We build workshop automation and sell it through dealers, who install it at machine tools and test benches.
They now ask for a small six-axis industrial arm that runs from the control cabinet we already make.

1. Carry 7 kg, with its centre up to 100 mm in front of the tool flange and 50 mm off its axis. Reach 0.7 m from shoulder to wrist centre.
2. Swing at least 300° about the base, roll the forearm at least 480° and turn the tool at least 720°. The three main axes must reach 200°/s, the wrist axes 350°/s.
3. Return to a taught point within 0.03 mm.
4. Fit our dealers' pedestals, which have four M12 threads on a 180 mm square, and tools made to ISO 9409-1-31.5-4-M5.
5. Weigh no more than 60 kg.
6. Run from the cabinet's six 230 V servo outputs, its 24 V supplies and one RS-485 encoder link. Mean power is 400 W.
7. Bring four 4 mm air lines and ten signals close to the tool, with nothing outside the arm to snag.
8. Protection IP40. It works at 5 to 40 °C and is stored down to -20 °C.
9. Hold its load when power fails, and let a trapped person be freed by hand. Swing, shoulder and elbow must be stopped mechanically from full speed with full load; stop parts may be renewed afterwards.
10. A dealer's fitter must reach the electronics and any battery with hex keys alone.
11. We expect 3,000 a year. The arm, without cabinet, should cost us no more than €8,000 to make.
12. We have machining centres, lathes, sheet metal work, a paint line and an assembly hall. Suppliers nearby offer castings of all kinds, forgings, extrusions, mouldings, stampings, gears, grinding, heat treatment, circuit boards and welded work.

# The design

**What the load asks of each joint**

The links are 350 mm from shoulder to elbow, then 42 mm up and 351 mm forward to the wrist centre. That gives 350 + √(42² + 351²) = 703 mm of reach. The flange is 82 mm further on, 785 mm from the shoulder when stretched.

With its centre 100 mm beyond the flange, 7 kg puts 69 N × 0.885 m = 61 N m on the shoulder. I allow 30 kg for the arm itself, centred 0.32 m out, which adds 94 N m. The shoulder must hold about 155 N m. The same sum at the elbow, with 15 kg at 0.14 m, gives about 57 N m. At the wrist the load's lever is √(182² + 50²) = 189 mm, so bend and roll each see 13 N m. Turning the tool takes 69 N × 0.05 m = 3.4 N m.

**Gears without backlash**

One arc minute of play at the shoulder moves the flange by 0.23 mm, almost eight times the permitted error. That rules out ordinary planetary gears. Strain wave units cost more, but have practically no backlash and bring their own crossed roller bearings.

Swing and shoulder use the same size 32, at 100:1 and 120:1. The shoulder unit is rated at 178 N m, and its drive peaks at 353. The elbow has a size 25 rated at 67 N m. Roll is rated at 17 N m, bend at 15 and tool turn at 10. The bearing in gear 1 carries the arm's whole tilting moment, so it must be ordered for well over the shoulder's peak of 353 N m.

**Motors that fit across the arm**

A cased 750 W motor with brake is about 140 mm long, and the gear comes on top. It would stand out of a slim shoulder. I use frameless motors on axes 1 to 3, with rotor, brake and encoder on one shaft behind the gear. The large drive reaches 109 mm behind the gear's seat, inside a drum 116 mm wide. At 70% gear efficiency the shoulder motor needs 155 / 120 / 0.7 = 1.85 N m and has 2.4. The elbow motor needs 0.8 and has 1.3.

The wrist axes share one kind of catalogue motor, ordered with special shafts and sockets: 100 W, 40 mm square, 101 mm long. In line with gear 4 it would block the hollow centre that the air lines need, so it sits above and drives through a 25:40 belt. The 42 mm step at the elbow lets it pass over the elbow drive. In line with gear 5, motor and gear would be 127.5 mm long before any wrist body, so a belt folds that motor back into the forearm. Motor 6 fits in line inside the wrist.

**Forks, with gears on one side and cables on the other**

A one-sided joint is lighter, but the harness would then have to pass through the drive. I use forks at shoulder, elbow and wrist. The gear is on the far side. The near cheek is a separate cable housing with a floating bearing round a hollow trunnion. That bearing centres the housing. Its single dowel stands in a slot pointing at the bearing and only clocks it, so errors do not add up across the fork.

**Harness inside, moving only where it is free**

The trunk is 19.6 mm across. It rises through the middle of axis 1, where the narrowest bore is 21.5 mm. At the shoulder a rubber gland grips it in the trunnion, so it flexes only in a loop under the swing cover. Five clamps hold the rest.

Screened motor and encoder cables would soon fail if 540° of roll twisted them in so short a length. Coiled flat circuits cross axes 4 and 5, with 30° to spare each way. Air lines and a finely stranded earth lead can twist more, and pass through the centre of axis 4. The cabinet has one encoder link, so a board in the upper arm gathers all six encoders. Its battery keeps their turn counts.

**Castings for the links, thin shells for the covers**

Iron would break the mass limit, and links cut from solid would break the price. At 3,000 a year, gravity die casting in A356, with sand cores where a link is closed, gives hollow links near to shape. It asks for 0.75 to 1.5° of draft, about 2 mm of stock on machined faces, and walls of 5 to 9 mm on the larger links. The upper arm's closed waist is 95 by 114 mm outside and 81 by 100 inside. Peak shoulder torque stresses it to 353,000 × 47.5 / 3.1 million = about 5 MPa, against a fatigue strength of about 60, so in normal running casting and stiffness set the wall there, not strength. A crash on the shoulder's stop is yet to be worked out for it. The single far cheek above it is weaker and has to be tested.

The shaped metal covers are pressure die cast in A380. One swing cover and one forearm cover each serve both sides. Flat sheet metal pieces are laser cut, which needs no tools.

A lip seal closes axis 1. It runs on a hardened steel sleeve pressed onto the aluminium hub. Cooling by 40 K costs 186 × 40 × 12×10⁻⁶ = 0.09 mm of grip, and the fit starts with at least 0.10 mm if the sleeve's bore is no more than 0.03 mm over size.

**Stopping an arm that has lost control**

A rigid stop for the swing would break the casting. I use a steel pin whose 15 mm neck stands free in a pocket and bends. At a flow stress of 900 MPa its plastic moment is 15³/6 × 900 = 506 N m. Over 35° (0.61 rad) it absorbs 309 J. I estimate the crash at 195 J. A drive that still pushes adds to this. The lug meets the pin 37 mm above the neck's root and moves on by 37 × tan 35° = 26 mm. At a radius of 133 mm that is 0.195 rad, and 333 N m × 0.195 = 65 J. Of these 260 J a 13 mm neck would take only 201.

The thicker neck pushes back with 506 / 0.037 = 13.7 kN, half as much again. Its shank therefore sits 40 mm deep in the base and presses on the aluminium with about 180 MPa; at 30 mm it would be 290. A356 yields at about 180 MPa even when hardened to T6, so this seat must be worked out further and may need a steel bush.

Shoulder and elbow have steel blocks running in grooves between polyurethane buffers. They are sized for peak drive torque: 353 / 0.069 = 5.1 kN and 157 / 0.061 = 2.6 kN. Roll turns through more than a full circle, so a finger carries a loose ring round before its dog meets a buffer.

Every motor has a spring-applied brake. The shoulder's gives 2.4 × 120 = 288 N m.

**Assembly and service**

The drives of axes 1 to 3 are built on their gears first. Drive 1 goes into the base, followed by seal and swing. The upper arm is pushed onto the far cheek with its drive, and the cable housing closes the fork. The elbow follows in the same way, then extender, forearm and wrist. The harness goes in link by link before the covers. The connector plate goes on last and can be drawn back 150 mm with its leads on.

**Check against the brief**

- **Load and reach:** met on calculation, 703 mm and 155 N m against 178. The link masses behind this are estimates, and shoulder, elbow and bend have only 10 to 15% to spare.
- **Travel:** met, with 340° of swing, 540° of roll and 800° of tool turn.
- **Speed:** to be tested. The ratios are set for 240°/s or more on the main axes and 400°/s or more at the wrist, which needs motors that run briefly at up to 5,400 rpm.
- **Repeatability:** to be tested.
- **Pedestal:** met, with four 13.5 mm holes for M12 bolts on a 180 mm square.
- **Tool flange:** met for the four M5 threads on a 31.5 mm circle, 5 mm pin hole and 20 mm recess. The flange stands only 3 mm proud of its collar, so tools should centre in the recess.
- **Mass:** 52 kg budgeted, to be confirmed by weighing.
- **Cabinet connections:** met, with one motor on each of the six outputs, brakes and board on 24 V, and one RS-485 link from the board. Mean power is to be tested. If all 400 W became heat, about 1 m² of skin at 10 W/m²K would run 40 K above the room. That is 80 °C in a workshop at 40 °C, so running there is to be tested too. Skin that hot burns a hand, so the board in the upper arm has a temperature sensor, beside a screw that brings it the casting's heat. Your cabinet's program must be extended to read it and make the arm pause on its brakes, before the arm runs in such heat. About 60 °C, which a brief touch bears, allows only 200 W there; the hottest spot, and the reading at which the arm must pause to keep it below that, are to be found by test.
- **Air, signals and no outside cables:** met as far as the forearm, about 200 mm short of the flange. From there the user's own lines run outside. Can you accept that, or should they go on through a thicker, dearer wrist? Harness life is to be tested.
- **IP40:** to be tested. **Cold storage:** at worst the sleeve keeps only 0.01 mm of grip; this and the rest are to be tested. So is running at 5 °C, where the gears' grease is stiffer.
- **Holding:** met, with 288 N m of brake torque against 155 at the shoulder. **Release by hand:** not shown yet. It needs a kit for the cabinet, which comes with each arm. The release needs the cabinet's permanent 24 V, so the kit has a 24 V battery of 1.2 Ah that takes over in a power failure. At 2.5 A it lasts 1.2 / 2.5 = 0.48 hours on paper. The button frees all six brakes at once, so the arm must be supported first. Otherwise it would fall on the person it traps, so the kit also has relays whose contacts close without power. Whenever the drives are cut, they short the motors' windings and let the arm sink slowly; how slowly, and how hard it then is to push by hand, is to be tested. The arm must not run before the kit is fitted. It isn't in the model below, and must be worked out in detail before release. Please check that your cabinet has room for it.
- **Stops from full speed:** on calculation the swing pin's neck takes the crash even with the drive still pushing, 309 J against 260. Whether its seat in the base holds is still open. The pin must be tested, also for cracks in its neck and for what the blow does to gear 1 and the castings. Shoulder and elbow miss this target, because their stops are sized only for drive torque. They need crushable metal buffers, worked out for a crash with the drive still pushing; this may cost travel and heavier castings. The model below doesn't have these buffers yet, and must have them before release.
- **Service:** met for board and battery, which lie under one cover. The trunk crosses the board, so two harness clamps must be undone before the board comes out. Belt 4 is awkward, because the air lines and an earth lead pass through its pulley and must be drawn out first.
- **Cost:** not costed, and the kit for the cabinet counts too. Arm and kit together must be priced against your €8,000 before release. Shared gear and motor sizes, shared covers and near-shape castings serve it.

design.py (build123d, millimetres) builds the pieces and their assembly, and ends with product, the parts list, where each made piece names the folder of its shop programs. Its other words: bodies: what moves as one, the first standing still; joins: how the copies of a body hold; joints: a tree, each at 0 in the pose drawn; couples: gears, screws, belts and cables; followers: pushed along until they touch; cables: drawn only; order: each copy with the way it comes from, and how far; show: about six seconds of the product at work; stands: false if it is held, hung or bolted down; mounted: what a wall, door or bench holds; pushed: stays until it is moved on; in_place: wound, tied or threaded where it sits; yearly: how many are made in a year; spec: the ratings, loads, sizes and flows of such a product; drives: what moves each axis; tools: tool points with their payload; unit: two parts of one bought reducer or screw; tolerances: datums, sizes and fits that matter, by piece. Part 1 of 5:

FILE: design.py
import math
from bisect import bisect
from collections import namedtuple
from functools import cache

from build123d import *

# Axes. Each link is drawn in its own frame: x forward, y across with the gears at +y, z up in the zero pose.
SHOULDER_Z, UPPER_ARM, ELBOW_OFFSET, FOREARM, FLANGE_X = 399, 350, 42, 351, 82
POSE = {1: 0, 2: -24, 3: 8, 4: 0, 5: 0, 6: 0}
RANGE = {1: (-170, 170), 2: (-100, 135), 3: (-200, 70), 4: (-270, 270), 5: (-130, 130), 6: (-400, 400)}
OVERRUN = 2  # degrees from the end of a range to its buffer; the castings stay clear while the buffer gives
MARK_W, MARK_L, MARK_AT = 2, 4, {2: 180, 3: 165, 4: 90, 5: -30, 6: 112.5}  # notches that line up across a seam when its axis is at zero

# Castings and covers
STOCK, DRAFT, CROWN, WALL, SHELL = 2, 1.5, 0.75, 6, 2.5  # CROWN: the draft of long faces, from the parting both ways
SLOPE = math.tan(math.radians(DRAFT))
SCREW_SEAT = {3: 3, 4: 4}  # thickness of a cover under its screws

# Base
FOOT, FOOT_H, FOOT_CORNER, FOOT_BOLTS, FOOT_HOLE, FOOT_SEAT, FOOT_PINS = 210, 18, 13, 180, 13.5, 15, 70
BASE_H, BASE_R0, BASE_R1 = 213, 103, 117
BOX_X, BOX_W, BOX_Z0, BOX_EDGE = -152, 156, 15, 9
RIM_PAD_W, RIM_PAD_H, RIM_PAD_T = 16, 10, 2.5  # under the swing's lug
BUTTON_AT, BUTTON_W, BUTTON_H, BUTTON_RISE, BUTTON_PAD = (-121, 163), 58, 54, 13, 2
DECK_Z, DECK_T, BOTTOM_D, BOTTOM_Z, STOP_1_R = 175, 14, 180, 5, 133
STOP_PIN_D, STOP_NECK_D, STOP_NECK_L, STOP_SHANK_D, STOP_SHANK_L, BUFFER_1_D, BUFFER_1_L = 12, 15, 28, 18, 40, 19, 16
STOP_POCKET_W, STOP_POCKET_L, STOP_WALL = 20, 56, 7  # the room in which that neck bends
SEAL_1, WEAR_SLEEVE_D, WEAR_SLEEVE_L, WEAR_SLEEVE_PRESS = (190, 210, 10), 186, 16, 0.18  # the steel sleeve stays tight on the aluminium hub in the cold

# Swing
DISC_R, DISC_Z, ROOF_Z, ROOF_RX, ROOF_RY = 122, 215, 281, 186, 380
LUG_X, LUG_W, LUG_Z, RIDGE_X, RIDGE_Z, RIDGE_L, RIDGE_FALL = 137, 18, 240, 88, 246, 37, 15
CHEEK_Y0, CHEEK_Y1, CHEEK_R, CHEEK_FOOT, LEDGE_Z = 60, 101, 81, 68, 259
CHEEK_SWELL, CHEEK_BEVEL = 2.5, 10  # how far a cheek stands out round its cover, and the width of the bevel between them
SCOOP_AT, SCOOP_R = (178, 290), 120  # bevels the cheeks' inner edges, for the waist of the upper arm at its forward stop
SWING_COVER_Y, SWING_CROWN = 123, 290
SWING_SCREWS = [(0, 473, 90), (66, 432, 27), (69, 361, -7), (60, 292, -5)]  # x, z and the way in which the notch opens
BLOCK_Y, BLOCK_Z, BLOCK_L, BLOCK_H, BLOCK_T, BLOCK_BEVEL, BLOCK_PITCH = -119, 241, 48, 20, 7, 1.5, 30
LID_D, LID_Z, HUB_Z0, HUB_Z1 = 100, 273, 197, 209
POCKET_FLOOR = 79.5  # the gears of axes 2 and 3 reach this far into their cheeks

# Upper arm: rows of z, back x, front x, half width and depth of the bevel
DRUM_R, DRUM_Y, FORK_Y, FORK_Z, ARM_SEAM_Y, ARM_STEP_Z, ARM_R, ARM_BEVEL = 75.5, 58, 64, 187, 94, 139, 75, 11
BAND_W, BAND_STEP = 5, 1  # the band round the far end of each drum
FORK_EDGE = ((22, 154), (3, 192))  # x and z of the bevel on the front of the fork's floor
FORK_BLEND = 16  # on the gear side only; the cable housing meets the fork square
ARM_ROWS = [(30, -67, 62, 53, 9), (60, -73, 42, 55, 11), (80, -75, 25, 56, 13), (104, -76, 19, 57, 14), (118, -76, 19, 65, 14),
            (132, -76, 18, 84, 15), (148, -76, 18, 101, 16), (170, -76, 19, 111, 17), (192, -76, 21, 115, 18), (210, -76, 33, 115, 18),
            (228, -76, 50, 115, 18), (252, -76, 63, 115, 18), (292, -75, 73, 115, 18), (320, -ARM_R, ARM_R, 115, 18), (UPPER_ARM, -ARM_R, ARM_R, 115, 18)]
ARM_SCREWS = [(66, 364, 12), (62, 283, -12), (25, 212, -38), (4, 153, -10), (-60, 153, 190), (-67, 215, 180), (-67, 285, 180), (-66, 364, 168)]
BOARD_AT, BOARD_L, BOARD_W, BOARD_T, BOARD_Y, BOARD_INSET = (-26, 233), 70, 60, 1.6, -76, 4
SENSOR_AT = (-31, 18)  # on the board, beside a screw that brings the casting's heat
BATTERY_AT, BATTERY_LEAN, BATTERY, BATTERY_L, PAD_T, PAD_ROOM = (30, 260), -28, 16, 53, 4, 2.7

# Elbow housing and extender
ELBOW_R, ELBOW_Y, ELBOW_SIDE, ELBOW_FRONT, ELBOW_BACK, ELBOW_TOP = 68, 61, 60, 125, -100, 116
ELBOW_LOW, ELBOW_HIGH, ELBOW_EDGE = -22, 109, 9  # underside and top at the front face; the bevel along them
HATCH_ANGLE, HATCH_FROM_AXIS, HATCH_BACK, HATCH_FRONT = 24, 70, -77, 122
HATCH_SCREWS = [(30, 53, 90), (-56, 53, 90), (30, -53, -90), (-56, -53, -90)]
ROLL_SEAM, ROLL_GAP, FOREARM_H = 190, 2, 110
ROLL_BODY_D, ROLL_FLANGE_D, ROLL_PILOT_D, ROLL_PILOT_L, COIL_4_X = 54, 80, 36, 3, 169
WRIST_WAY_R, WRIST_WAY_ANGLES, ROLL_WAY_R, ROLL_WAY_ANGLE, WAY_W = 52, (59, 66, 72), 32, 18, 9  # slots that pass the plugs on both sides of the cassette
FINGER_T, FINGER_DISC, FINGER_R, FINGER_ANGLE = 3.5, 66, 42, 20  # the finger meets the dog when they are this angle apart
RING_D, RING_T, RING_PLAY, DOG_W, DOG_R0, DOG_R1, DOG_H = 72, 4.4, 0.3, 12, 35, 51.5, 8
SEAL_4 = (80, 100, 10)

# Forearm and wrist
FOREARM_X = ROLL_SEAM + ROLL_GAP
WRIST_R, WRIST_GAP_Y, FOREARM_SEAM_Y, FOREARM_Y, FOREARM_CROWN, FORK_FLOOR, FOREARM_WALL_X = 48, 34, 54, 66, 245, 271, 198
FOREARM_SCREWS = [(201, 48, 90), (281, 43, 88), (380, 25, 40)]
WRIST_BEVEL, WRIST_BEVEL_W = 3.5, 10  # round the ends of the fork, beside the covers
KEEL_X, KEEL_STEP = 283, 3  # the underside runs on level beside the fork's floor, and ends in a step
TILT_SEAM_Y, TILT_SEAM_STEP, TILT_NOTCH_D, TILT_NOTCH_ANGLES = -9, 0.7, 4, (50, 82)  # seam and screw notches of the wrist's cover, which is cast in one with it
PAD_Z, PORTS, USER_AT = 62, [(213, y) for y in (-18, -6, 6, 18)], (245, -8)
TILT_R, TILT_Y, NOSE_D, NOSE_X, COLLAR_X, COLLAR_RING, COLLAR_RIM, COLLAR_PCD = 45, 32, 64, 41.5, 79, 50, 3.5, 57
NOSE_PILOT, NOSE_PCD, GEAR_6_X, ADAPTER_PILOT, COLLAR_PILOT = 61, 55, 74, 38, 48
FLAT_L, FLAT_OUT_D, FLAT_OUT_L, FLAT_PILOT, FLAT_BORE, FLAT_IN_D, FLAT_RECESS = 26.5, 44, 12, 20, 11, 24, 2.2  # the flat strain wave units of axes 5 and 6
GEAR_5_D, GEAR_5_OUT_Y, GEAR_5_PCD, GEAR_5_OUT_PCD, GEAR_5_BORE, COIL_5_Y = 62, 24.5, 54, 28, 15, -46
GEAR_5_Y1, ADAPTER_X = GEAR_5_OUT_Y + FLAT_L, GEAR_6_X - FLAT_L
INPUT_BEARING, PILOT_BEARING, INPUT_BOSS_D, INPUT_BOSS_H = (10, 15, 4), (5, 11, 5), 24, 2  # the input shaft of gear 5 runs in the forearm and in the gear's output
SEAL_6 = (40, 47, 4)
TOOL_D, TOOL_PCD, TOOL_RECESS, TOOL_RECESS_DEPTH = 40, 31.5, 20, 6  # ISO 9409-1-31.5-4-M5

# Hollow strain wave units, from the seat of the flange with the output up
Gear = namedtuple("Gear", "flange thick pcd screw body depth height bore out_d out_pcd out_count out_screw in_d in_pcd in_count rear_pcd rear_screw rear_pilot")
GEAR_32 = Gear(142, 11, 132, 5, 115, 32.5, 25, 36, 97, 72, 12, 5, 54, 44, 6, 103, 4, 92)
GEAR_25 = Gear(110, 9, 102, 4, 90, 27.5, 21, 24, 76, 57, 12, 4, 42, 33, 6, 83, 3, 75)
GEAR_20 = Gear(95, 8, 84, 3, 74, 25.5, 19, 21, 62, 46, 8, 4, 34, 27.5, 3, 63, 4, 40)
INPUT_END, GEAR_SCREWS = 6, 12  # how far the input stands out of the body
DRIVE_TURN = {1: 180, 2: -60, 3: 60, 4: 0}  # how each unit is turned in its seat, so that its sockets clear the harness

# Frameless motors with their rotor bearing, brake and encoder
Motor = namedtuple("Motor", "gear stator stack winding gap_d rotor_bore rim housing flange flange_t bearing bore encoder")
MOTOR_85 = Motor(GEAR_32, 85, 23, 5.5, 63, 51, 1.75, 93, 112, 6, (35, 47, 7), 29, 54)
MOTOR_70 = Motor(GEAR_25, 70, 18, 5, 51, 40, 1.5, 76, 89, 5, (25, 37, 7), 16, 44)
AIR_GAP, ROTOR_COLLAR, END_WALL, BRAKE_L, ENCODER_L, LEAD_HOLE = 0.6, 4, 9, 15, 9, 5.2
RUNNING_GAP, REGISTER_L, GUARD_T, SET_SCREW_ANGLES = 1, 1.3, 1.5, (0, 120)  # on both sides of the encoder's ring; the spigots of brake and encoder
MOTOR_SOCKET_W, MOTOR_SOCKET_H, MOTOR_SOCKET_PITCH = 14, 13, 24
SUPPORT = {2: (100, 116, 8), 3: (80, 100, 10), 5: (45, 55, 6)}  # floating bearings on the cable side
SUPPORT_Y, SUPPORT_PLAY = {2: -62, 3: -66, 5: -35}, 0.04
SUPPORT_PRESS = {2: 0.028, 3: 0.024, 5: 0.02}  # the largest size of their journals, over the nominal
DOWEL_PRESS, DOWEL_SLIP, DOWEL_SLOT = 4.97, 5.02, 5.1  # reamed holes and milled slots for 5 mm dowels
SLOT_THROUGH = 8.5  # such a slot goes right through the floor of a cable housing
PIN_PRESS, PIN_PLAY, PIN_DEPTH = 0.02, 0.1, {3: 4, 4: 6, 8: 10}  # the pins that clock the gears and key the stops
STOP_R, STOP_AT = {2: 69, 3: 61, 4: 50.5, 5: 35}, {2: -90, 3: 180}
STOP_L, STOP_W, STOP_H, STOP_PITCH, STOP_MITRE, STOP_INSET, STOP_KEY = 32, 12, 18, 18, 15, 1.1, 8
BUFFER = {2: (16, 15), 3: (16, 15), 4: (12, 12), 5: (10, 6)}  # diameter and length
GROOVE_DEPTH, GROOVE_PLAY = {2: 17, 3: 16, 5: 7}, 0.4
TUBE_1, TUBE_4, TUBE_WALL, TUBE_PLAY, TUBE_1_TOP, TUBE_4_X = 27, 19, 1.5, 0.2, 207.5, 68
BUSH_D, BUSH_L, BUSH_SEAT, SUPPORT_HUB_D, SUPPORT_HUB_L = 30, 6, 7.5, 36, 10  # the lower support of the cable tube

# Small servo motors and their belts (HTD 3M)
SERVO, SERVO_CORNER, SERVO_PILOT, SERVO_PCD, SERVO_SHAFT, SERVO_SHAFT_L, SERVO_FLAT, SERVO_L = 40, 6, 30, 46, 8, 10, 3.3, 101
BELT_PITCH, BELT_W, BELT_BACK, BELT_LAND, SMALL_TEETH, BIG_TEETH, BELT_4_TEETH, BELT_5_TEETH = 3, 6, 0.8, 0.38, 25, 40, 63, 100
PULLEY_GAP, PULLEY_MID, BIG_PULLEY_L, PLATE_T, STANDOFF_L, MOTOR_5_Y = 5, 6, 15, 3, 25, 47.5
MOTOR_6_SHAFT_L, WAVE_WEB, GEAR_PULLEY_SEAT, GEAR_PULLEY_WEB = 15, 2.5, 5, 1.5  # an end screw clamps each web to its shaft
BIG_HUB_D, BIG_REGISTER_L, REGISTER_PLAY = 39, 3, 0.01  # the big pulley is centred on the input of gear 4
STANDOFF_ANGLES = (8, 42, 138, 172)

# Harness and sheet metal
CLAMP_W, CLAMP_H, CLAMP_T, CLAMP_B, CLAMP_FOOT, RUBBER_BORE, RUBBER_SQUEEZE, EARTH_OFFSET = 24, 24, 1.5, 12, 12, 18, 1, 36
TRUNK_BEND, BASE_RUN_Z, ROOF_RUN_Z, LEDGE_RUN_Y, SWING_RUN_Y, LOOP_Y, ARM_RUN_X, ARM_RUN_Y = 28, 30, 230, -87, -93, -99, -23, -97
POST_X, POST_W, BASE_CLAMP_Z, SWING_CLAMP_AT, ARM_CLAMPS_AT = -64, 20, 62, (0, 300), [(ARM_RUN_X, 196), (-33, 276)]
ELBOW_CLAMP_AT, SHELF_DEPTH, SHELF_T = (-38, 0), 20, 9  # on a shelf under the hatch
CHANNEL_W, GROMMET_H = 30, 8
GLAND_BORE, GLAND_T, GLAND_SQUEEZE, GLAND_PCD, GLAND_LIP, GLAND_LIP_H, GLAND_SLIT = 92, 12, 1.4, 44, 2.5, 5, 1  # the clamp in the trunnion of axis 2
GLAND_WAY_Z, GLAND_WAY_L, GLAND_WAY_W, GLAND_MOTOR_R, GLAND_MOTOR_D = 36, 25, 12, 39.5, 6.5  # its ways for the trunk, laid flat, and for the cable of motor 2
SOCKETS = {"power": (0, 88, 32), "signal": (40, 88, 20), "user": (-40, 88, 20)}  # across, height and thread
INLETS, EARTH_AT = [(u, 50) for u in (-33, -11, 11, 33)], (-40, 130)

UP = (Align.CENTER, Align.CENTER, Align.MIN)
X, Y, Z = (1, 0, 0), (0, 1, 0), (0, 0, 1)


def polar(r, angle):
    return r * math.cos(math.radians(angle)), r * math.sin(math.radians(angle))


def ring(d, count, start=0):
    return [polar(d / 2, start + 360 * k / count) for k in range(count)]


def both(points):
    """The points and their mirror images about the second axis."""
    return [(s * u, v) for u, v in points for s in (1, -1)]


def rounded(corners):
    """The circles (u, v, r) that round an anticlockwise polygon's corners (u, v, r); r is negative at a hollow corner."""
    circles = []
    for k, (u, v, r) in enumerate(corners):
        here = Vector(u, v)
        back, on = ((Vector(*corners[i % len(corners)][:2]) - here).normalized() for i in (k - 1, k + 1))
        centre = here + (back + on).normalized() * (r / math.sin(math.radians(back.get_angle(on) / 2)))
        circles.append((centre.X, centre.Y, math.copysign(r, on.cross(back).Z)))
    return circles


def outline(circles, inset=0.0):
    """The closed line that runs anticlockwise round circles (u, v, r) and along their tangents, set in by inset."""
    circles = [(Vector(u, v), r - inset if r else 0) for u, v, r in circles]
    spans = []
    for (a, ra), (b, rb) in zip(circles, circles[1:] + circles[:1]):
        way = (b - a).normalized().rotate(Axis.Z, math.degrees(math.asin((ra - rb) / (b - a).length)))
        out = Vector(way.Y, -way.X)
        spans.append((a + out * ra, b + out * rb, way))
    edges = []
    for (start, end, way), (following, _, _) in zip(spans, spans[1:] + spans[:1]):
        edges.append(Edge.make_line(start, end))
        if (following - end).length > 1e-6:
            edges.append(Edge.make_tangent_arc(end, way, following))
    return Wire(edges)


def across(y):
    """The plane at y with x and z as its axes."""
    return Plane.XZ.offset(-y)


def slab(circles, levels, plane=across):
    """A solid through one outline at levels (height, inset): drafts and bevels."""
    return Solid.make_loft([plane(h) * outline(circles, inset) for h, inset in levels], ruled=True)


def drafted(circles, start, end, inset=0.0, plane=across):
    """A solid through one outline that narrows by the draft from start to end."""
    return slab(circles, [(start, inset), (end, inset + SLOPE * abs(end - start))], plane)


def even(rows, step):
    """Rows at even steps, on curves that pass through the given ones without overshooting."""
    rates = [[(q - p) / (b[0] - a[0]) for p, q in zip(a, b)] for a, b in zip(rows, rows[1:])]
    slopes = [rates[0], *([2 * p * q / (p + q) if p * q > 0 else 0 for p, q in zip(a, b)] for a, b in zip(rates, rates[1:])), rates[-1]]
    count, out = round((rows[-1][0] - rows[0][0]) / step), []
    for i in range(count + 1):
        at = rows[0][0] + (rows[-1][0] - rows[0][0]) * i / count
        k = min(bisect([row[0] for row in rows], at), len(rows) - 1) - 1
        h = rows[k + 1][0] - rows[k][0]
        t = (at - rows[k][0]) / h
        out.append([(1 + 2 * t) * (1 - t) ** 2 * a + t * (1 - t) ** 2 * h * p + t * t * (3 - 2 * t) * b + t * t * (t - 1) * h * q
                    for a, b, p, q in zip(rows[k], rows[k + 1], slopes[k], slopes[k + 1])])
    return out


def spun(profile, plane=Plane.XY):
    """A solid of revolution about the plane's normal, from points (r, height)."""
    face = Face(Wire.make_polygon([(r, 0, h) for r, h in profile]))
    return plane.location * Solid.revolve(face, 360, Axis.Z)


def block(x, y, z):
    """A box between two values on each axis."""
    return Solid.make_box(abs(x[1] - x[0]), abs(y[1] - y[0]), abs(z[1] - z[0]), Plane((min(x), min(y), min(z))))


def box_outline(u, v, r):
    """The circles of a rectangle with round corners."""
    return rounded([(u[0], v[0], r), (u[1], v[0], r), (u[1], v[1], r), (u[0], v[1], r)])


def crowned(shape, at, out, pull):
    """Cuts off what lies beyond a face that falls away on both sides of the parting through at, so that it has draft."""
    out, pull = Vector(out), Vector(pull)
    for side in (1, -1):
        shape = shape.split(Plane(at, z_dir=out + pull * (side * math.tan(math.radians(CROWN)))), Keep.BOTTOM)
    return shape


def between(shape, low, high):
    """The slice of a shape between two values of y."""
    return shape & block((-600, 600), (low, high), (-600, 600))


def without(shape, *tools):
    return shape - list(tools) if tools else shape


# Machined features. A feature's plane looks out of the metal, toward the tool.
FINE_PITCH = {16: 1.5}  # the panel thread of the user socket, IEC 60423
PITCH = {3: 0.5, 4: 0.7, 5: 0.8, 8: 1.25} | FINE_PITCH
CLEAR = {3: 3.4, 4: 4.5, 5: 5.5}
HEAD = {3: 5.5, 4: 7, 5: 8.5, 8: 13, 12: 18}
LEAD_IN, POINT, FIT, GLUE = 0.5, 0.3, 0.03, 0.05  # chamfer; a drill's point per diameter; play of a pilot; bond line
Holes = namedtuple("Holes", "plane points d depth kind")  # tap, tap through, drill, through, ream, ream through or sink
Seat = namedtuple("Seat", "plane d depth lead island", defaults=[LEAD_IN, 0])
Slot = namedtuple("Slot", "plane line d depth")  # d wide, along a straight line or an arc


def top(z):
    return Plane.XY.offset(z)


def under(z):
    return Plane((0, 0, z), x_dir=(1, 0, 0), z_dir=(0, 0, -1))


def near(y, x=0, z=0):
    """A face at y that looks toward -y; its axes are x and z."""
    return Plane((x, y, z), x_dir=(1, 0, 0), z_dir=(0, -1, 0))


def far(y, x=0, z=0):
    """A face at y that looks toward +y; its axes are -x and z."""
    return Plane((x, y, z), x_dir=(-1, 0, 0), z_dir=(0, 1, 0))


def ahead(x, z=0):
    """A face at x that looks forward; its axes are y and z."""
    return Plane((x, 0, z), x_dir=(0, 1, 0), z_dir=(1, 0, 0))


def behind(x, z=0):
    """A face at x that looks back; its axes are -y and z."""
    return Plane((x, 0, z), x_dir=(0, -1, 0), z_dir=(-1, 0, 0))


def behind_plane(z):
    """A face that looks down and keeps the second axis."""
    return Plane((0, 0, z), x_dir=(-1, 0, 0), z_dir=(0, 0, -1))


def flipped(points):
    return [(-u, v) for u, v in points]


def pilot_depth(holes):
    """How deep the drill's full diameter goes."""
    return holes.depth + {"tap": 2 * PITCH.get(holes.d, 0), "ream": 1}.get(holes.kind, 0)


def slot_outline(slot, inset=0.0):
    r = slot.d / 2 - inset
    return slot.line.offset_2d(r) if slot.line.geom_type == GeomType.CIRCLE else outline([(end.X, end.Y, r) for end in slot.line.vertices()])


def removed(feature):
    """The solids that a feature takes away."""
    r, depth = feature.d / 2, feature.depth
    if isinstance(feature, Slot):
        return [feature.plane.location * Pos(0, 0, -depth) * Solid.extrude(Face(slot_outline(feature)), (0, 0, depth + 0.5))]
    if isinstance(feature, Seat):
        mouth = [(r + feature.lead, 0), (r, -feature.lead)] if feature.lead else []
        return [spun([(feature.island / 2, STOCK + 1), (r + feature.lead, STOCK + 1), *mouth, (r, -depth), (feature.island / 2, -depth)], feature.plane)]
    profile, deep = [(0, 0.5), (r, 0.5), (r, -depth)], pilot_depth(feature)
    if feature.kind in ("tap", "ream"):
        core = r - (PITCH[feature.d] if feature.kind == "tap" else 0.2) / 2
        profile += [(core, -depth), (core, -deep), (0, -deep - 2 * POINT * core)]
    elif feature.kind == "drill":
        profile += [(0, -depth - 2 * POINT * r)]
    elif feature.kind == "sink":
        profile += [(0, -depth)]
    else:
        profile[-1:] = [(r, -depth - 0.5), (0, -depth - 0.5)]
    hole = spun(profile)
    return [feature.plane.location * Pos(u, v) * hole for u, v in feature.points]


def machine(*features):
    """Cuts holes and seats into the part that is being built."""
    for feature in features:
        add(removed(feature), mode=Mode.SUBTRACT)


def places(holes, lift=0):
    """Where the screws or pins of these holes sit, lift above their plane."""
    return [holes.plane.location * Pos(u, v, lift) for u, v in holes.points]


def rod(d, plane, low, high, taper=0.0):
    """A round body on a plane's normal; taper is how much its radius shrinks per mm toward high."""
    return spun([(0, low), (d / 2, low), (d / 2 - taper * abs(high - low), high), (0, high)], plane)


def rods(d, plane, points, low, high, taper=0.0):
    return [rod(d, plane.shift_origin(plane.from_local_coords(p)), low, high, taper) for p in points]


def tongues(d, plane, screws, start, end):
    """Round-ended bodies that run from each screw out through the edge and widen from start to end: bosses, or the notches in them."""
    tongue = slab([(0, 0, d / 2), (16, 0, d / 2)], [(start, 0), (end, -SLOPE * abs(end - start))], top)
    return [plane.location * Pos(u, v) * Rot(0, 0, angle) * tongue for u, v, angle in screws]


def mirrored(screws):
    return [(-u, v, 180 - angle) for u, v, angle in screws]


def cover_threads(plane, screws, size):
    return Holes(plane, [(u, v) for u, v, _ in screws], size, 2 * size + 2, "tap")


Cover = namedtuple("Cover", "skin room notches rim")  # the cavity forms the skin and notches, the core the room


def cover(skin, room, rim, screws, size, height=30):
    pins = rods(CLEAR[size], rim, [(u, v) for u, v, _ in screws], -0.5, SCREW_SEAT[size] + 1, -SLOPE)
    notches = [notch + pin for notch, pin in zip(tongues(HEAD[size] + 1.2, rim, screws, SCREW_SEAT[size], height), pins)]
    return Cover(skin, without(room, *tongues(HEAD[size] + 1.2 + 2 * SHELL, rim, screws, -2, height)), notches, rim)


def shelled(parts):
    with BuildPart() as shell:
        add(parts.skin)
        add(parts.room, mode=Mode.SUBTRACT)
        add(parts.notches, mode=Mode.SUBTRACT)
    return shell.part


def flange_threads(gear, plane, kind="tap"):
    return Holes(plane, ring(gear.pcd, GEAR_SCREWS, 15), gear.screw, DECK_T if "through" in kind else 2 * gear.screw + 1, kind)


def output_holes(gear, plane, depth):
    return Holes(plane, ring(gear.out_pcd, gear.out_count, 180 / gear.out_count), CLEAR[gear.out_screw], depth, "through")


def fixture_holes(plane, points, depth):
    """Holes by which a casting is screwed to the mill's fixture."""
    return Holes(plane, points, CLEAR[5], depth, "through")


def clamp_holes(width):
    return both([(width / 2 + CLAMP_T + CLAMP_FOOT / 2 + 1, 0)])


def moved(points, to, angle=0):
    return [tuple(Vector(p).rotate(Axis.Z, angle) + Vector(to))[:2] for p in points]


def clamp_threads(plane, at, side=1):
    """The threads of a harness bracket, and of the earth screw on one side of it, if it has one."""
    return Holes(plane, moved(clamp_holes(CLAMP_W) + [(side * EARTH_OFFSET, 0)] * abs(side), at), 4, 9.5, "tap")


def pad_outline(holes, r=6):
    """The cast pad under a row of holes."""
    return [(*end(holes.points), r) for end in (min, max)]


def pad_face(holes, d=14):
    return Slot(holes.plane.offset(1), Edge.make_line(min(holes.points), max(holes.points)), d, 1)


def pin_seat(plane, r, angle=90, d=4):
    """The hole into which a pin is pressed."""
    return Holes(plane, [polar(r, angle)], d - PIN_PRESS, PIN_DEPTH[d], "ream")


def pin_hole(plane, r, depth, angle=90, d=4, kind="through"):
    """The hole that goes over that pin."""
    return Holes(plane, [polar(r, angle)], d + PIN_PLAY, depth, kind)


def flange_pin(axis, gear, plane):
    return pin_seat(plane, gear.pcd / 2, 90 + DRIVE_TURN[axis])


def dowel_slot(hole, seat):
    """Points at the support bearing, so that the bearing alone centres its cable housing and the dowel only clocks it."""
    at = seat.plane.to_local_coords(places(hole)[0].position)
    return Slot(seat.plane, Edge.make_line(at - at.normalized(), at + at.normalized()), DOWEL_SLOT, 7.5)


def zero_mark(plane, r, angle, depth=MARK_L, length=3):
    """A notch that runs outward from radius r."""
    return Slot(plane, Edge.make_line(polar(r + MARK_W / 2 + length, angle), polar(r + MARK_W / 2, angle)), MARK_W, depth)


def arc_slot(plane, r, first, last, d, depth):
    return Slot(plane, Edge.make_three_point_arc(*(polar(r, angle) for angle in (first, (first + last) / 2, last))), d, depth)


def stop_place(axis):
    """The middle of a stop block on its link's near face, with its length along the arc."""
    return polar(STOP_R[axis] - STOP_INSET, STOP_AT[axis]), STOP_AT[axis] + 90


def stop_threads(axis, plane):
    return Holes(plane, moved(both([(STOP_PITCH / 2, 0)]), *stop_place(axis)), 5, 13.5, "tap")


def stop_key_hole(axis, plane):
    return Holes(plane, [stop_place(axis)[0]], STOP_KEY + PIN_PRESS, PIN_DEPTH[STOP_KEY] + 0.5, "ream")


def buffer_angles(axis):
    """Where the buffers stand in a cable housing, seen from the next link; for axis 5, in the wrist body."""
    r, radius = STOP_R[axis], BUFFER[axis][0] / 2
    if axis == 5:
        middle, reach = 180, math.asin((STOP_KEY / 2 + radius) / r)
    else:
        mitre = math.radians(STOP_MITRE)
        middle, reach = 180 - STOP_AT[axis], mitre + math.asin((STOP_L / 2 * math.cos(mitre) - (r - STOP_INSET) * math.sin(mitre) + radius) / r)
    return [middle + end + way * (OVERRUN + math.degrees(reach)) for end, way in zip(RANGE[axis], (-1, 1))]


def stop_groove(axis, plane):
    """The milled arc in which the stop of the neighbouring link runs; the plane looks at that link."""
    return arc_slot(plane, STOP_R[axis], *buffer_angles(axis), BUFFER[axis][0] + GROOVE_PLAY, GROOVE_DEPTH[axis])


def as_cast(groove):
    """What the die forms of a groove."""
    return groove.plane.location * Solid.make_loft([Pos(0, 0, h) * slot_outline(groove, STOCK - h * SLOPE) for h in (4, STOCK - groove.depth)], ruled=True)


# Base
FOOT_HOLES = Holes(top(FOOT_SEAT), ring(FOOT_BOLTS * math.sqrt(2), 4, 45), FOOT_HOLE, FOOT_SEAT, "through")
FOOT_SEATS = Holes(top(FOOT_SEAT + 9.5), ring(FOOT_BOLTS * math.sqrt(2) + 18, 4, 45), 44, 9.5, "sink")
FOOT_PIN_HOLES = Holes(under(0), [(FOOT_BOLTS / 2 + 4, FOOT_PINS), (FOOT_BOLTS / 2 + 4, -FOOT_PINS)], 6, 8, "ream")
BOTTOM_SEAT = Seat(under(0), BOTTOM_D, BOTTOM_Z, 0)
BOTTOM_THREADS = Holes(under(BOTTOM_Z), ring(BOTTOM_D - 14, 6, 30), 4, 11, "tap through")
SEAL_1_SEAT = Seat(top(BASE_H), SEAL_1[1], SEAL_1[2] + 0.3)
DECK_SEAT = Seat(top(DECK_Z + STOCK), GEAR_32.flange + 8, STOCK, 0)
GEAR_1_SEAT = Seat(top(DECK_Z), GEAR_32.body, DECK_T + 1)
GEAR_1_THREADS = flange_threads(GEAR_32, top(DECK_Z), "tap through")
GEAR_1_PIN = flange_pin(1, GEAR_32, top(DECK_Z))
STOP_1_SEAT = Holes(top(BASE_H - STOP_NECK_L), [(-STOP_1_R, 0)], STOP_SHANK_D, STOP_SHANK_L, "sink")
STOP_POCKET = [(-STOP_1_R, side * (STOP_POCKET_L - STOP_POCKET_W) / 2, STOP_POCKET_W / 2) for side in (-1, 1)]
PANEL_THREADS = Holes(behind(BOX_X), both([(BOX_W / 2 - 9, z) for z in (42, 93, 144, 195)]), 4, 6.5, "tap")
EARTH_THREAD = Holes(behind(-BASE_R1, DECK_Z - 7), [(EARTH_AT[0], 0)], 4, 8.5, "tap")
BUTTON_HOLE = Holes(near(-BOX_W / 2 - BUTTON_PAD), [BUTTON_AT], 12.2, 7 + BUTTON_PAD, "through")
BUTTON_PEG_HOLE = BUTTON_HOLE._replace(points=moved([(-18, 0)], BUTTON_AT), d=4.2)


def box_blend(z, r, side):
    """The section of the blend between a side of the box and the round body."""
    body, y = BASE_R0 + (BASE_R1 - BASE_R0) * z / BASE_H - 0.15, BOX_W / 2 - 0.15 - max(0, z - BASE_H + BOX_EDGE + 3) ** 2 / (1.4 * BOX_EDGE)
    centre = Vector(-math.sqrt((body + r) ** 2 - (y + r) ** 2), side * (y + r), z)
    start, end = Vector(centre.X, side * y, z), Vector(centre.X * body / (body + r), centre.Y * body / (body + r), z)
    corner = Vector(end.X, side * (y - 6), z)
    return Wire([Edge.make_tangent_arc(start, X, end), Edge.make_line(end, corner), Edge.make_line(corner, start)])


@cache
def base_skin():
    half, cut, side = FOOT / 2, FOOT / 2 - FOOT_CORNER, BOX_W / 2
    with BuildPart() as foot:
        with BuildSketch(Plane.XZ):
            with BuildLine():
                skirt = RadiusArc((BASE_R0 + 1, FOOT_H + 10), (BASE_R0 + 12, FOOT_H), -13)
                Polyline(skirt @ 1, (FOOT, FOOT_H - 4), (FOOT, -6), (0, -6), (0, FOOT_H + 10), skirt @ 0)
            make_face()
        revolve(axis=Axis.Z)
        right = [(cut - 1, -half, 4), (half - 1, -cut, 4), (half + 0.4, 0, 0), (half - 1, cut, 4), (cut - 1, half, 4)]
        add(slab(rounded(right + [(-x, -y, r) for x, y, r in right]), [(-8, 0), (40, 0)], top), mode=Mode.INTERSECT)
    box = rounded([(-side, BOX_Z0 + 1.2, 4), (0, BOX_Z0, 0), (side, BOX_Z0 + 1.2, 4), (side, BASE_H - 3, BOX_EDGE), (0, BASE_H - 1.5, 0), (-side, BASE_H - 3, BOX_EDGE)])
    with BuildPart() as skin:
        add(spun([(0, -5), (BASE_R0, -5), (BASE_R0, 0), (BASE_R1, BASE_H), (BASE_R1, BASE_H + 5), (0, BASE_H + 5)]))
        add(foot.part)
        add(slab(box, [(BOX_X, 0), (-40, 0)], Plane.YZ.offset))
        add([Solid.make_loft([box_blend(z, r, side) for z, r in ((BOX_Z0 + 2, 15), (BASE_H - BOX_EDGE - 3, 15), (BASE_H - 7, 2))], ruled=True) for side in (1, -1)])
        add(slab(box_outline((-BUTTON_W / 2, BUTTON_W / 2), (-BUTTON_H / 2, BUTTON_H / 2), 6), [(-1, -1.8), (BUTTON_PAD, -1)], near(-side, *BUTTON_AT).offset))
        add(slab([(0, BASE_H - 4, 4.5), (0, BASE_H - 13, 2.5)], [(-BASE_R1 + 4, -1), (-BASE_R1 - 2, 1)]))  # zero mark
        pad = box_outline((BASE_R1 - 6, BASE_R1 + RIM_PAD_T), (BASE_H - RIM_PAD_H, BASE_H + 5), 2)
        add(slab(pad, [(-RIM_PAD_W / 2, 0.8), (0, 0), (RIM_PAD_W / 2, 0.8)]))
    shape = crowned(skin.part, (0, 0, -STOCK - 1), (0, 0, -1), Y)
    return crowned(shape, (0, 0, BASE_H + STOCK + 1), Z, Y)


@cache
def base_core():
    bore, low, side = GEAR_32.body / 2 - STOCK, DECK_Z - DECK_T, BOX_W / 2 - 7
    with BuildPart() as box:
        add(slab(box_outline((-side, side), (BOX_Z0 + 8, BASE_H - 10), 8), [(BOX_X + 11, 0), (-50, 0)], Plane.YZ.offset))
        add(spun([(0, low - 8), (BASE_R1 - 3, low - 8), (BASE_R1, BASE_H), (0, BASE_H)]), mode=Mode.SUBTRACT)
        add(rods(14, EARTH_THREAD.plane, EARTH_THREAD.points, 0, -14), mode=Mode.SUBTRACT)
        add(slab(box_outline((-side + 10, side - 10), (BOX_Z0 + 17, BASE_H - 24), 10), [(BOX_X - 22, 0), (BOX_X + 12, 0)], Plane.YZ.offset))
        add(slab(STOP_POCKET, [(-STOP_WALL, -STOP_WALL), (STOP_NECK_L, -STOP_WALL)], STOP_1_SEAT.plane.offset), mode=Mode.SUBTRACT)
        web = block((-STOP_1_R, -BASE_R0), (-STOP_POCKET_L / 2, STOP_POCKET_L / 2), (BASE_H - STOP_NECK_L - STOP_WALL, BASE_H))  # joins the pocket's wall to the cone
        add(web, mode=Mode.SUBTRACT)
        boss = [(x, 0, STOP_SHANK_D / 2 + STOP_WALL) for x in (-STOP_1_R, -BASE_R1 - 6)]
        add(slab(boss, [(-STOP_SHANK_L - WALL, 0), (0, 0)], STOP_1_SEAT.plane.offset), mode=Mode.SUBTRACT)
    with BuildPart() as core:
        with BuildSketch(Plane.XZ):
            Polygon((0, -22), (BOTTOM_D / 2 - 14, -22), (BOTTOM_D / 2 - 14, BOTTOM_Z + 10), (BASE_R0 - 8, BOTTOM_Z + 12), (BASE_R1 - 12, low + 4), (GEAR_32.flange / 2 + 10, low + 5),
                    (GEAR_32.flange / 2 + 2, low), (bore, low), (bore, DECK_Z + STOCK), (GEAR_32.flange / 2 + 6, DECK_Z + STOCK), (GEAR_32.flange / 2 + 12, DECK_Z - 1),
                    (BASE_R1 - 10, DECK_Z - 1), (BASE_R1 - 9, BASE_H - 22), (SEAL_1[1] / 2 - 4, BASE_H - 14), (SEAL_1[1] / 2 - 4, BASE_H + 22), (0, BASE_H + 22), align=None)
            fillet([v for v in vertices() if v.X > BASE_R0 - 9 and v.Y < BASE_H - 18], 4)
        revolve(axis=Axis.Z)
        add(box.part)
        with BuildSketch(Plane.XZ, mode=Mode.PRIVATE) as gusset:
            Polygon((GEAR_32.flange / 2 + 1, low + 7), (BASE_R1 - 14, low - 60), (BASE_R1 - 7, low + 7), align=None)
        rib = extrude(gusset.sketch, amount=2.5, both=True, mode=Mode.PRIVATE)
        add([Rot(0, 0, angle) * rib for angle in (0, 60, 120, 240, 300)], mode=Mode.SUBTRACT)
    return core.part


def stop_pocket(height=STOP_NECK_L + STOCK):
    """The neck of the stop pin stands free in it, and can lean 35 degrees either way."""
    return slab(STOP_POCKET, [(0, 0), (height, -SLOPE * height)], STOP_1_SEAT.plane.offset)


def make_base():
    with BuildPart() as base:
        add(base_skin())
        add([base_core(), stop_pocket()], mode=Mode.SUBTRACT)
        add(block((-FOOT, FOOT), (-FOOT, FOOT), (0, BASE_H)), mode=Mode.INTERSECT)
        machine(FOOT_SEATS, FOOT_HOLES, FOOT_PIN_HOLES, BOTTOM_SEAT, BOTTOM_THREADS, SEAL_1_SEAT, DECK_SEAT, GEAR_1_SEAT, GEAR_1_THREADS)
        machine(GEAR_1_PIN, STOP_1_SEAT, PANEL_THREADS, EARTH_THREAD, BUTTON_HOLE, BUTTON_PEG_HOLE)
    return base.part


def plate(face, thickness, holes):
    """A flat piece of sheet on z = 0, with round holes (points, diameter)."""
    with BuildPart() as sheet:
        extrude(face, amount=thickness, dir=Z)
        for points, d in holes:
            with Locations(*points):
                Hole(d / 2)
    return sheet.part


POST_H = BASE_CLAMP_Z + CLAMP_W / 2 + CLAMP_T + CLAMP_FOOT + 0.5
POST_FOOT_THREADS = Holes(under(BOTTOM_Z), [(POST_X + x, 0) for x in (5, POST_W - 5)], 4, 9, "tap")
POST_THREADS = Holes(behind(POST_X), moved(clamp_holes(CLAMP_W), (0, BASE_CLAMP_Z), 90), 4, 9.5, "tap")  # reached through the connector plate's opening


def make_bottom_cover():
    return plate(Face(Wire.make_circle(BOTTOM_D / 2 - 1)), 2, [(BOTTOM_THREADS.points + POST_FOOT_THREADS.points, CLEAR[4])])


def make_harness_post():  # takes the twist of axis 1 off the sockets
    with BuildPart() as post:
        add(block((POST_X, POST_X + POST_W), (-CLAMP_B / 2, CLAMP_B / 2), (BOTTOM_Z, POST_H)))
        machine(POST_FOOT_THREADS, POST_THREADS)
    return post.part


def make_connector_plate():
    edge = rounded([(-BOX_W / 2 + 1, BOX_Z0 + 2, 4), (BOX_W / 2 - 1, BOX_Z0 + 2, 4), (BOX_W / 2 - 1, BASE_H - 4, BOX_EDGE), (-BOX_W / 2 + 1, BASE_H - 4, BOX_EDGE)])
    sockets = [([(u, v)], d + 0.4) for u, v, d in SOCKETS.values()]
    return plate(Face(outline(edge)), PLATE_T, [(PANEL_THREADS.points + [EARTH_AT], CLEAR[4]), (INLETS, 8.4), *sockets])


@cache
def button_housing():
    """A low pyramid that guards the brake release button; the button's barrel clamps it and a peg keeps it square."""
    edge = box_outline((-BUTTON_W / 2, BUTTON_W / 2), (-BUTTON_H / 2, BUTTON_H / 2), 6)
    tip = box_outline((-10, 10), (-9.5, 9.5), 8)

    def pyramid(wall, low):
        return Solid.make_loft([top(low) * outline(edge, wall), top(5 - wall * 0.6) * outline(edge, wall + 0.4), top(BUTTON_RISE - wall) * outline(tip, wall * 0.3)], ruled=True)

    peg = moved(BUTTON_PEG_HOLE.points, (-BUTTON_AT[0], -BUTTON_AT[1]))
    room = without(pyramid(2.2, -6), rod(16, top(0), 0, BUTTON_RISE, -SLOPE), *rods(3.7, top(0), peg, -4, BUTTON_RISE, -SLOPE / 2))
    return Cover(pyramid(0, 0) + rods(3.7, top(0), peg, -4, 1, -SLOPE / 2)[0], room, [rod(12.3, top(0), -0.5, BUTTON_RISE + 1, -SLOPE / 2)], top(0))


def make_button_housing():
    return shelled(button_housing())


# Swing
CHEEK = [(0, SHOULDER_Z, CHEEK_R), (-CHEEK_FOOT + 7, 250, 6), (CHEEK_FOOT - 7, 250, 6)]
FLARE = [(-CHEEK_FOOT + 4, 320, 3), (-CHEEK_FOOT - 34, 286, -30), (-CHEEK_FOOT - 26, 243, 3), (CHEEK_FOOT + 26, 243, 3), (CHEEK_FOOT + 34, 286, -30), (CHEEK_FOOT - 4, 320, 3)]
CHEEK_ROOM = [(0, SHOULDER_Z, CHEEK_R - 7), (-CHEEK_FOOT + 19, LEDGE_Z + 20, 14), (CHEEK_FOOT - 19, LEDGE_Z + 20, 14)]
SWING_COVER_SCREWS = SWING_SCREWS + mirrored(SWING_SCREWS[1:])
GEAR_2_FACE = DRUM_Y + GEAR_32.height
HUB_PILOT = Seat(under(HUB_Z0), GEAR_32.out_d, DECK_Z + GEAR_32.height - HUB_Z0)
HUB_JOURNAL = Seat(under(HUB_Z0), WEAR_SLEEVE_D + WEAR_SLEEVE_PRESS, DISC_Z - HUB_Z0, 1.5)
HUB_HOLES = output_holes(GEAR_32, under(HUB_Z0 + HUB_PILOT.depth), HUB_Z1 - HUB_Z0 - HUB_PILOT.depth)
HUB_PIN_HOLE = pin_hole(HUB_HOLES.plane, GEAR_32.out_pcd / 2, HUB_HOLES.depth, -90)
HUB_BORE = Seat(HUB_HOLES.plane, TUBE_1 + TUBE_PLAY, TUBE_1_TOP - HUB_HOLES.plane.origin.Z)
HUB_LIP = Seat(top(HUB_Z1 + 1.5), TUBE_1 - 2 * TUBE_WALL, 4, 1)  # the tube's shoulder
HUB_SEAT = Seat(top(HUB_Z1 + 1.5), GEAR_32.out_pcd + 11, 1.5, 0, 54)
HUB_FIXTURE = fixture_holes(HUB_SEAT.plane, ring(42, 4, 45), HUB_Z1 + 1.5 - HUB_Z0)
LID_SEAT = Seat(top(ROOF_Z + 4), LID_D + 1, ROOF_Z + 4 - LID_Z, 0)
LID_SCREWS = [(*polar(LID_D / 2 - 4, angle), angle) for angle in (60, 180, 300)]
LID_THREADS = cover_threads(top(LID_Z), LID_SCREWS, 3)
GEAR_2_PILOT = Seat(near(POCKET_FLOOR, 0, SHOULDER_Z), GEAR_32.out_d, GEAR_2_FACE - POCKET_FLOOR, island=49)
GEAR_2_SEAT = Seat(far(GEAR_2_FACE + 10.5, 0, SHOULDER_Z), GEAR_32.out_pcd + 14, 1.5, 0, 52)
CHEEK_FIXTURE = fixture_holes(GEAR_2_SEAT.plane, ring(118, 4, 45), GEAR_2_FACE + 10.5 - POCKET_FLOOR)
GEAR_2_HOLES = output_holes(GEAR_32, GEAR_2_SEAT.plane.offset(-GEAR_2_SEAT.depth), 9)
GEAR_2_PIN_HOLE = pin_hole(near(GEAR_2_FACE, 0, SHOULDER_Z), GEAR_32.out_pcd / 2, GEAR_2_HOLES.depth)
CHEEK_THREADS = cover_threads(far(CHEEK_Y1), SWING_COVER_SCREWS, 4)
LEDGE_THREADS = Holes(near(-CHEEK_Y0), both([(24, LEDGE_Z + 10), (46, LEDGE_Z + 10)]), 5, 10, "tap")
LEDGE_DOWEL = Holes(near(-CHEEK_Y0), [(35, LEDGE_Z + 10)], DOWEL_PRESS, 8, "drill")
BLOCK_THREADS = Holes(near(BLOCK_Y), both([(BLOCK_PITCH / 2, BLOCK_Z)]), 5, 9, "tap")
ZERO_MARK = Holes(near(-DISC_R), [(0, DISC_Z + 5)], 5, 2, "sink")


def roof(inset):
    """The arch over the swing's disc: an arc across x, turned about a line along x."""
    axis = Axis((0, 0, ROOF_Z - ROOF_RY), X)
    with BuildSketch(Plane.XZ) as arch:
        with Locations((0, ROOF_Z - ROOF_RX)):
            Circle(ROOF_RX - inset)
        with Locations((0, HUB_Z0 - 10)):
            Rectangle(2 * ROOF_RX, 200, align=UP[1:], mode=Mode.INTERSECT)
    return Solid.revolve(arch.face().moved(Plane.XZ.location).rotate(axis, -28), 56, axis)


def cheek(side, y0=CHEEK_Y0, y1=CHEEK_Y1):
    """A cheek, which is bevelled toward its cover and flares at its foot as far as the disc's rim."""
    swollen = [(0, SHOULDER_Z, CHEEK_R + CHEEK_SWELL), *CHEEK[1:]]
    sections = [across(side * y) * outline(circles, (y - CHEEK_Y0) * SLOPE) for y, circles in ((y0, swollen), (CHEEK_Y1 - CHEEK_BEVEL, swollen), (CHEEK_Y1 + 1, CHEEK), (y1, CHEEK))]
    flare = slab(FLARE, [(side * y, (y - CHEEK_Y0) * SLOPE) for y in (y0, y1)])
    return Solid.make_loft(sections, ruled=True) + (flare & rod(2 * DISC_R - 2, top(0), DISC_Z, SHOULDER_Z))


def scoop(side, wall=0):
    plane = (far if side > 0 else near)(side * CHEEK_Y0, *SCOOP_AT)
    return rod(2 * (SCOOP_R + 3 + wall), plane, -4, 48, 0.7) & block((0, DISC_R + 20), (-DISC_R, DISC_R), (DISC_Z, SHOULDER_Z))

@cache
def swing_skin():
    with BuildPart() as disc:
        add(roof(0))
        with Locations((0, 0, DISC_Z - 5)):
            Cylinder(DISC_R, 100, align=UP, rotation=(0, 0, 90), mode=Mode.INTERSECT)
        fillet([e for e in disc.edges() if e.bounding_box().min.Z > DISC_Z + 10 and math.hypot(e.center().X, e.center().Y) > DISC_R - 1], 4)
    far_cheek = crowned(crowned(cheek(1, CHEEK_Y0 - 3, CHEEK_Y1 + 5), (0, CHEEK_Y0, 0), (0, -1, 0), X), (0, CHEEK_Y1 + STOCK + 0.5, 0), Y, X)
    near_cheek = mirror(far_cheek, Plane.XZ).split(top(LEDGE_Z + 5), Keep.BOTTOM)
    rib = rounded([(-CHEEK_FOOT + 2, LEDGE_Z - 14, 12), (CHEEK_FOOT - 2, LEDGE_Z - 14, 12), (CHEEK_FOOT - 4, LEDGE_Z + 21, 12), (0, LEDGE_Z + 30, 150), (-CHEEK_FOOT + 4, LEDGE_Z + 21, 12)])
    notch = box_outline((-DISC_R - 20, -CHEEK_Y0 - 1), (LEDGE_Z + 1, SHOULDER_Z), 3)
    lug = [Plane.YZ.offset(x) * outline(box_outline((-LUG_W / 2 - blend, LUG_W / 2 + blend), (DISC_Z - 5, LUG_Z), 4), inset)
           for x, blend, inset in ((DISC_R - 6, 8, -0.4), (DISC_R + 1.5, 1.8, -0.2), (DISC_R + 6, 0.2, -0.1), (LUG_X - 2, 0, 0), (LUG_X, 0, 1.5))]
    with BuildPart() as skin:
        add(disc.part)
        add(Solid.make_loft(lug, ruled=True))
        add(Pos(RIDGE_X, 0, RIDGE_Z) * Rot(0, 90 + RIDGE_FALL, 0) * rod(LUG_W, top(0), 0, RIDGE_L, 2 * SLOPE))  # the ridge from the roof to the lug
        add([far_cheek - scoop(1), near_cheek])
        for side, end in ((-1, CHEEK_Y0 + 4), (1, CHEEK_Y0 + 2)):  # blends at the feet of the cheeks
            add(slab(rib, [(side * end, 0), (side * (CHEEK_Y0 - 3), 2), (side * (CHEEK_Y0 - 8), 6), (side * (CHEEK_Y0 - 15), 12)]))
        add(slab(notch, [(-DISC_R, 0), (0, 1.7), (DISC_R, 0)], Plane.YZ.offset), mode=Mode.SUBTRACT)
    hub = crowned(rod(WEAR_SLEEVE_D + 2 * STOCK, top(0), HUB_Z0 - 5, DISC_Z), (0, 0, HUB_Z0 - STOCK - 0.5), (0, 0, -1), X)
    return crowned(skin.part, (0, 0, DISC_Z - STOCK - 1), (0, 0, -1), X) + hub


@cache
def swing_core():
    skirt, opening = WEAR_SLEEVE_D / 2 - 7, GEAR_32.out_pcd / 2 + 7
    with BuildPart() as core:
        add(spun([(0, HUB_Z1 + 1.5), (skirt - 3, HUB_Z1 + 1.5), (skirt, HUB_Z1 + 4), (skirt, DISC_Z + 4), (skirt + 3, DISC_Z + 7), (DISC_R - 7, DISC_Z + 7), (DISC_R - 7, 300), (0, 300)]))
        add(roof(7), mode=Mode.INTERSECT)
        add(rod(LID_D + 8, top(0), LID_Z - 12, 300), mode=Mode.SUBTRACT)
        add([block((-CHEEK_FOOT, CHEEK_FOOT), ys, (LEDGE_Z - 7, 300)) for ys in ((-DISC_R, -CHEEK_Y0 + 15), (CHEEK_Y1 - 12, DISC_R))], mode=Mode.SUBTRACT)
        add(block((-BLOCK_L / 2, BLOCK_L / 2), (-DISC_R, BLOCK_Y + 14), (BLOCK_Z - 7, 300)), mode=Mode.SUBTRACT)
        add([Rot(0, 0, angle) * block((LID_D / 2, DISC_R), (-3, 3), (HUB_Z0, 300)) for angle in (52, 128, 232, 308)], mode=Mode.SUBTRACT)
        add(rod(2 * opening, top(0), LID_Z - 20, ROOF_Z + 22), rotation=(0, 0, 90))
        add(rod(HUB_LIP.d - 2 * STOCK, top(0), HUB_Z0 - 22, HUB_Z1 + 5))
        add(slab(box_outline((-12, 12), (LEDGE_RUN_Y - 12, LEDGE_RUN_Y + 13), 7), [(LEDGE_Z - 12, 0), (LEDGE_Z + 22, 0)], top))
    return core.part


@cache
def swing_slides():
    """The hollows in the far cheek: for the gear's flange on the inside, and under the cover."""
    inner = rod(GEAR_32.flange + 3, far(0, 0, SHOULDER_Z), POCKET_FLOOR, -DISC_R - 40, -SLOPE / 2)
    deep = rounded([(-48, LEDGE_Z + 22, 8), (48, LEDGE_Z + 22, 8), (50, SHOULDER_Z - 68, 5), (0, SHOULDER_Z - 88, 85), (-50, SHOULDER_Z - 68, 5)])
    floor = GEAR_2_SEAT.plane.origin.Y
    outer = slab(CHEEK_ROOM, [(floor, 0.5), (DISC_R + 40, -1)]) + drafted(deep, floor + 1, CHEEK_Y0 + 8)
    return inner, without(outer, *tongues(9, far(CHEEK_Y1), SWING_COVER_SCREWS, 65, -40))


def make_swing():
    with BuildPart() as swing:
        add(swing_skin())
        add([swing_core(), *swing_slides()], mode=Mode.SUBTRACT)
        add(block((-200, 200), (-200, 200), (HUB_Z0 - 10, DISC_Z)) - spun([(0, HUB_Z0), (HUB_JOURNAL.d / 2 - HUB_JOURNAL.lead, HUB_Z0), (HUB_JOURNAL.d / 2, HUB_Z0 + HUB_JOURNAL.lead),
                                                                         (HUB_JOURNAL.d / 2, DISC_Z + 1), (0, DISC_Z + 1)]), mode=Mode.SUBTRACT)
        add(block((-100, 100), (CHEEK_Y1, 130), (LEDGE_Z, 600)), mode=Mode.SUBTRACT)
        add(block((-200, 200), (-200, -CHEEK_Y0), (LEDGE_Z, 600)), mode=Mode.SUBTRACT)
        add(block((-60, 60), (-200, BLOCK_Y), (BLOCK_Z - BLOCK_H / 2 - 1, BLOCK_Z + BLOCK_H / 2 + 1)), mode=Mode.SUBTRACT)
        machine(HUB_PILOT, HUB_SEAT, HUB_HOLES, HUB_PIN_HOLE, HUB_BORE, HUB_LIP, LID_SEAT, LID_THREADS, GEAR_2_PILOT, GEAR_2_SEAT, GEAR_2_HOLES, GEAR_2_PIN_HOLE)
        machine(CHEEK_THREADS, LEDGE_THREADS, LEDGE_DOWEL, BLOCK_THREADS, ZERO_MARK, HUB_FIXTURE, CHEEK_FIXTURE)
    return swing.part


Tray = namedtuple("Tray", "skin pocket recess")  # a cable housing: one die half forms the pocket, the other the recess
SUPPORT_2_SEAT = Seat(far(-CHEEK_Y0, 0, SHOULDER_Z), SUPPORT[2][1] + SUPPORT_PLAY, 12)
GROOVE_2 = stop_groove(2, SUPPORT_2_SEAT.plane)
SWING_HOUSING_SEATS = Holes(near(-CHEEK_Y1), LEDGE_THREADS.points, 9.5, CHEEK_Y1 - CHEEK_Y0 - 7, "sink")
SWING_HOUSING_HOLES = Holes(far(-CHEEK_Y0), LEDGE_THREADS.points, CLEAR[5], 7, "through")
SWING_HOUSING_SLOT = dowel_slot(LEDGE_DOWEL, SUPPORT_2_SEAT)._replace(depth=SLOT_THROUGH)
SWING_HOUSING_MARK = zero_mark(SUPPORT_2_SEAT.plane, CHEEK_R + 1, 180 - MARK_AT[2])
SWING_HOUSING_FIXTURE = fixture_holes(SUPPORT_2_SEAT.plane.offset(-6), [polar(68, 106), polar(68, 133), *both([(10, LEDGE_Z + 15 - SHOULDER_Z)])], GROOVE_2.depth)
SWING_HOUSING_THREADS = cover_threads(near(-CHEEK_Y1), SWING_COVER_SCREWS, 4)
SWING_CLAMP_THREADS = clamp_threads(near(SWING_RUN_Y + CLAMP_H / 2), SWING_CLAMP_AT)


def spot_faces(holes, d):
    """Clean tops for the cast bosses of these holes."""
    return Holes(holes.plane.offset(1), holes.points, d, 1, "sink")


@cache
def swing_housing():
    rim, inner, centre = near(-CHEEK_Y1), far(-CHEEK_Y0, 0, SHOULDER_Z), near(0, 0, SHOULDER_Z)
    skin = cheek(-1, CHEEK_Y0 - STOCK, CHEEK_Y1 + STOCK).split(Plane((0, -CHEEK_Y0, LEDGE_Z + 0.5), z_dir=(0, SLOPE, 1)))
    pocket = slab(CHEEK_ROOM, [(-CHEEK_Y0 - 8, 1), (-CHEEK_Y1 - 5, 0)]) + drafted(box_outline((-CHANNEL_W / 2, CHANNEL_W / 2), (LEDGE_Z - 5, LEDGE_Z + 20), 3), -CHEEK_Y1 - 5, -CHEEK_Y0 - 10)
    pads = [drafted(pad_outline(SWING_CLAMP_THREADS), -CHEEK_Y0, SWING_CLAMP_THREADS.plane.origin.Y - 1), drafted(box_outline((-20, 20), (LEDGE_Z, LEDGE_Z + 25), 3), -CHEEK_Y0, -CHEEK_Y0 - 10)]
    hub_y = CHEEK_Y0 + GROOVE_2.depth + 4
    hub = rod(2 * CHEEK_R + 2, centre, CHEEK_Y0, hub_y, SLOPE) + drafted(box_outline((-90, 90), (SHOULDER_Z - 56, 500), 3), -CHEEK_Y0, -hub_y)
    pocket = without(pocket, hub, *tongues(9, rim, SWING_COVER_SCREWS, 6, -40), *pads, scoop(-1, 5))
    heads = rods(13, SWING_HOUSING_FIXTURE.plane, SWING_HOUSING_FIXTURE.points, 0, 9, -SLOPE)
    return Tray(skin, pocket, [rod(SUPPORT[2][1] - 7, inner, 4, -25, SLOPE), as_cast(GROOVE_2), scoop(-1), *heads])


def tray(parts, low, high, *features):
    with BuildPart() as housing:
        add(between(parts.skin, low, high))
        add([parts.pocket, *parts.recess], mode=Mode.SUBTRACT)
        machine(*features)
    return housing.part


def make_swing_cable_housing():
    return tray(swing_housing(), -CHEEK_Y1, -CHEEK_Y0, SUPPORT_2_SEAT, GROOVE_2, SWING_HOUSING_SEATS, SWING_HOUSING_HOLES, SWING_HOUSING_SLOT,
                SWING_HOUSING_MARK, SWING_HOUSING_THREADS, pad_face(SWING_CLAMP_THREADS), SWING_CLAMP_THREADS, SWING_HOUSING_FIXTURE)


@cache
def swing_cover():
    """A bevel runs from the rim to a keyhole-shaped face, which is crowned across."""
    rim = [(0, SHOULDER_Z, CHEEK_R - 1.5), (-170, 325, -100), (-46, LEDGE_Z + 22, 20), (46, LEDGE_Z + 22, 20), (170, 325, -100)]
    face = [(0, SHOULDER_Z, CHEEK_R - 11), (-79, 335, -28), (-37, LEDGE_Z + 17, 13), (37, LEDGE_Z + 17, 13), (79, 335, -28)]

    def dome(wall, start):
        levels = [(start, rim, wall), (CHEEK_Y1 + 4, rim, wall + 0.4), (SWING_COVER_Y + 1, face, wall * 1.3)]
        bevel = Solid.make_loft([across(-y) * outline(circles, inset) for y, circles, inset in levels], ruled=True)
        return bevel & Pos(0, SWING_CROWN - SWING_COVER_Y) * Rot(0, 0, 90) * rod(2 * (SWING_CROWN - wall), top(0), DISC_Z, 600)

    return cover(dome(0, CHEEK_Y1), dome(SHELL, CHEEK_Y1 - 1), near(-CHEEK_Y1), SWING_COVER_SCREWS, 4)


def make_swing_cover():
    return shelled(swing_cover())


@cache
def swing_lid():
    def dome(wall, start):
        with BuildPart() as lid:
            with BuildSketch(Plane.XZ):
                with BuildLine():
                    arc = RadiusArc((0, ROOF_Z + 1 - wall), (LID_D / 2 - wall - 0.3, LID_Z + 4 - wall), 250)
                    Polyline(arc @ 1, (LID_D / 2 - wall, start), (0, start), arc @ 0)
                make_face()
            revolve(axis=Axis.Z)
        return lid.part

    return cover(dome(0, LID_Z), dome(SHELL, LID_Z - 1), top(LID_Z), LID_SCREWS, 3, 12)


def make_swing_lid():
    return shelled(swing_lid())
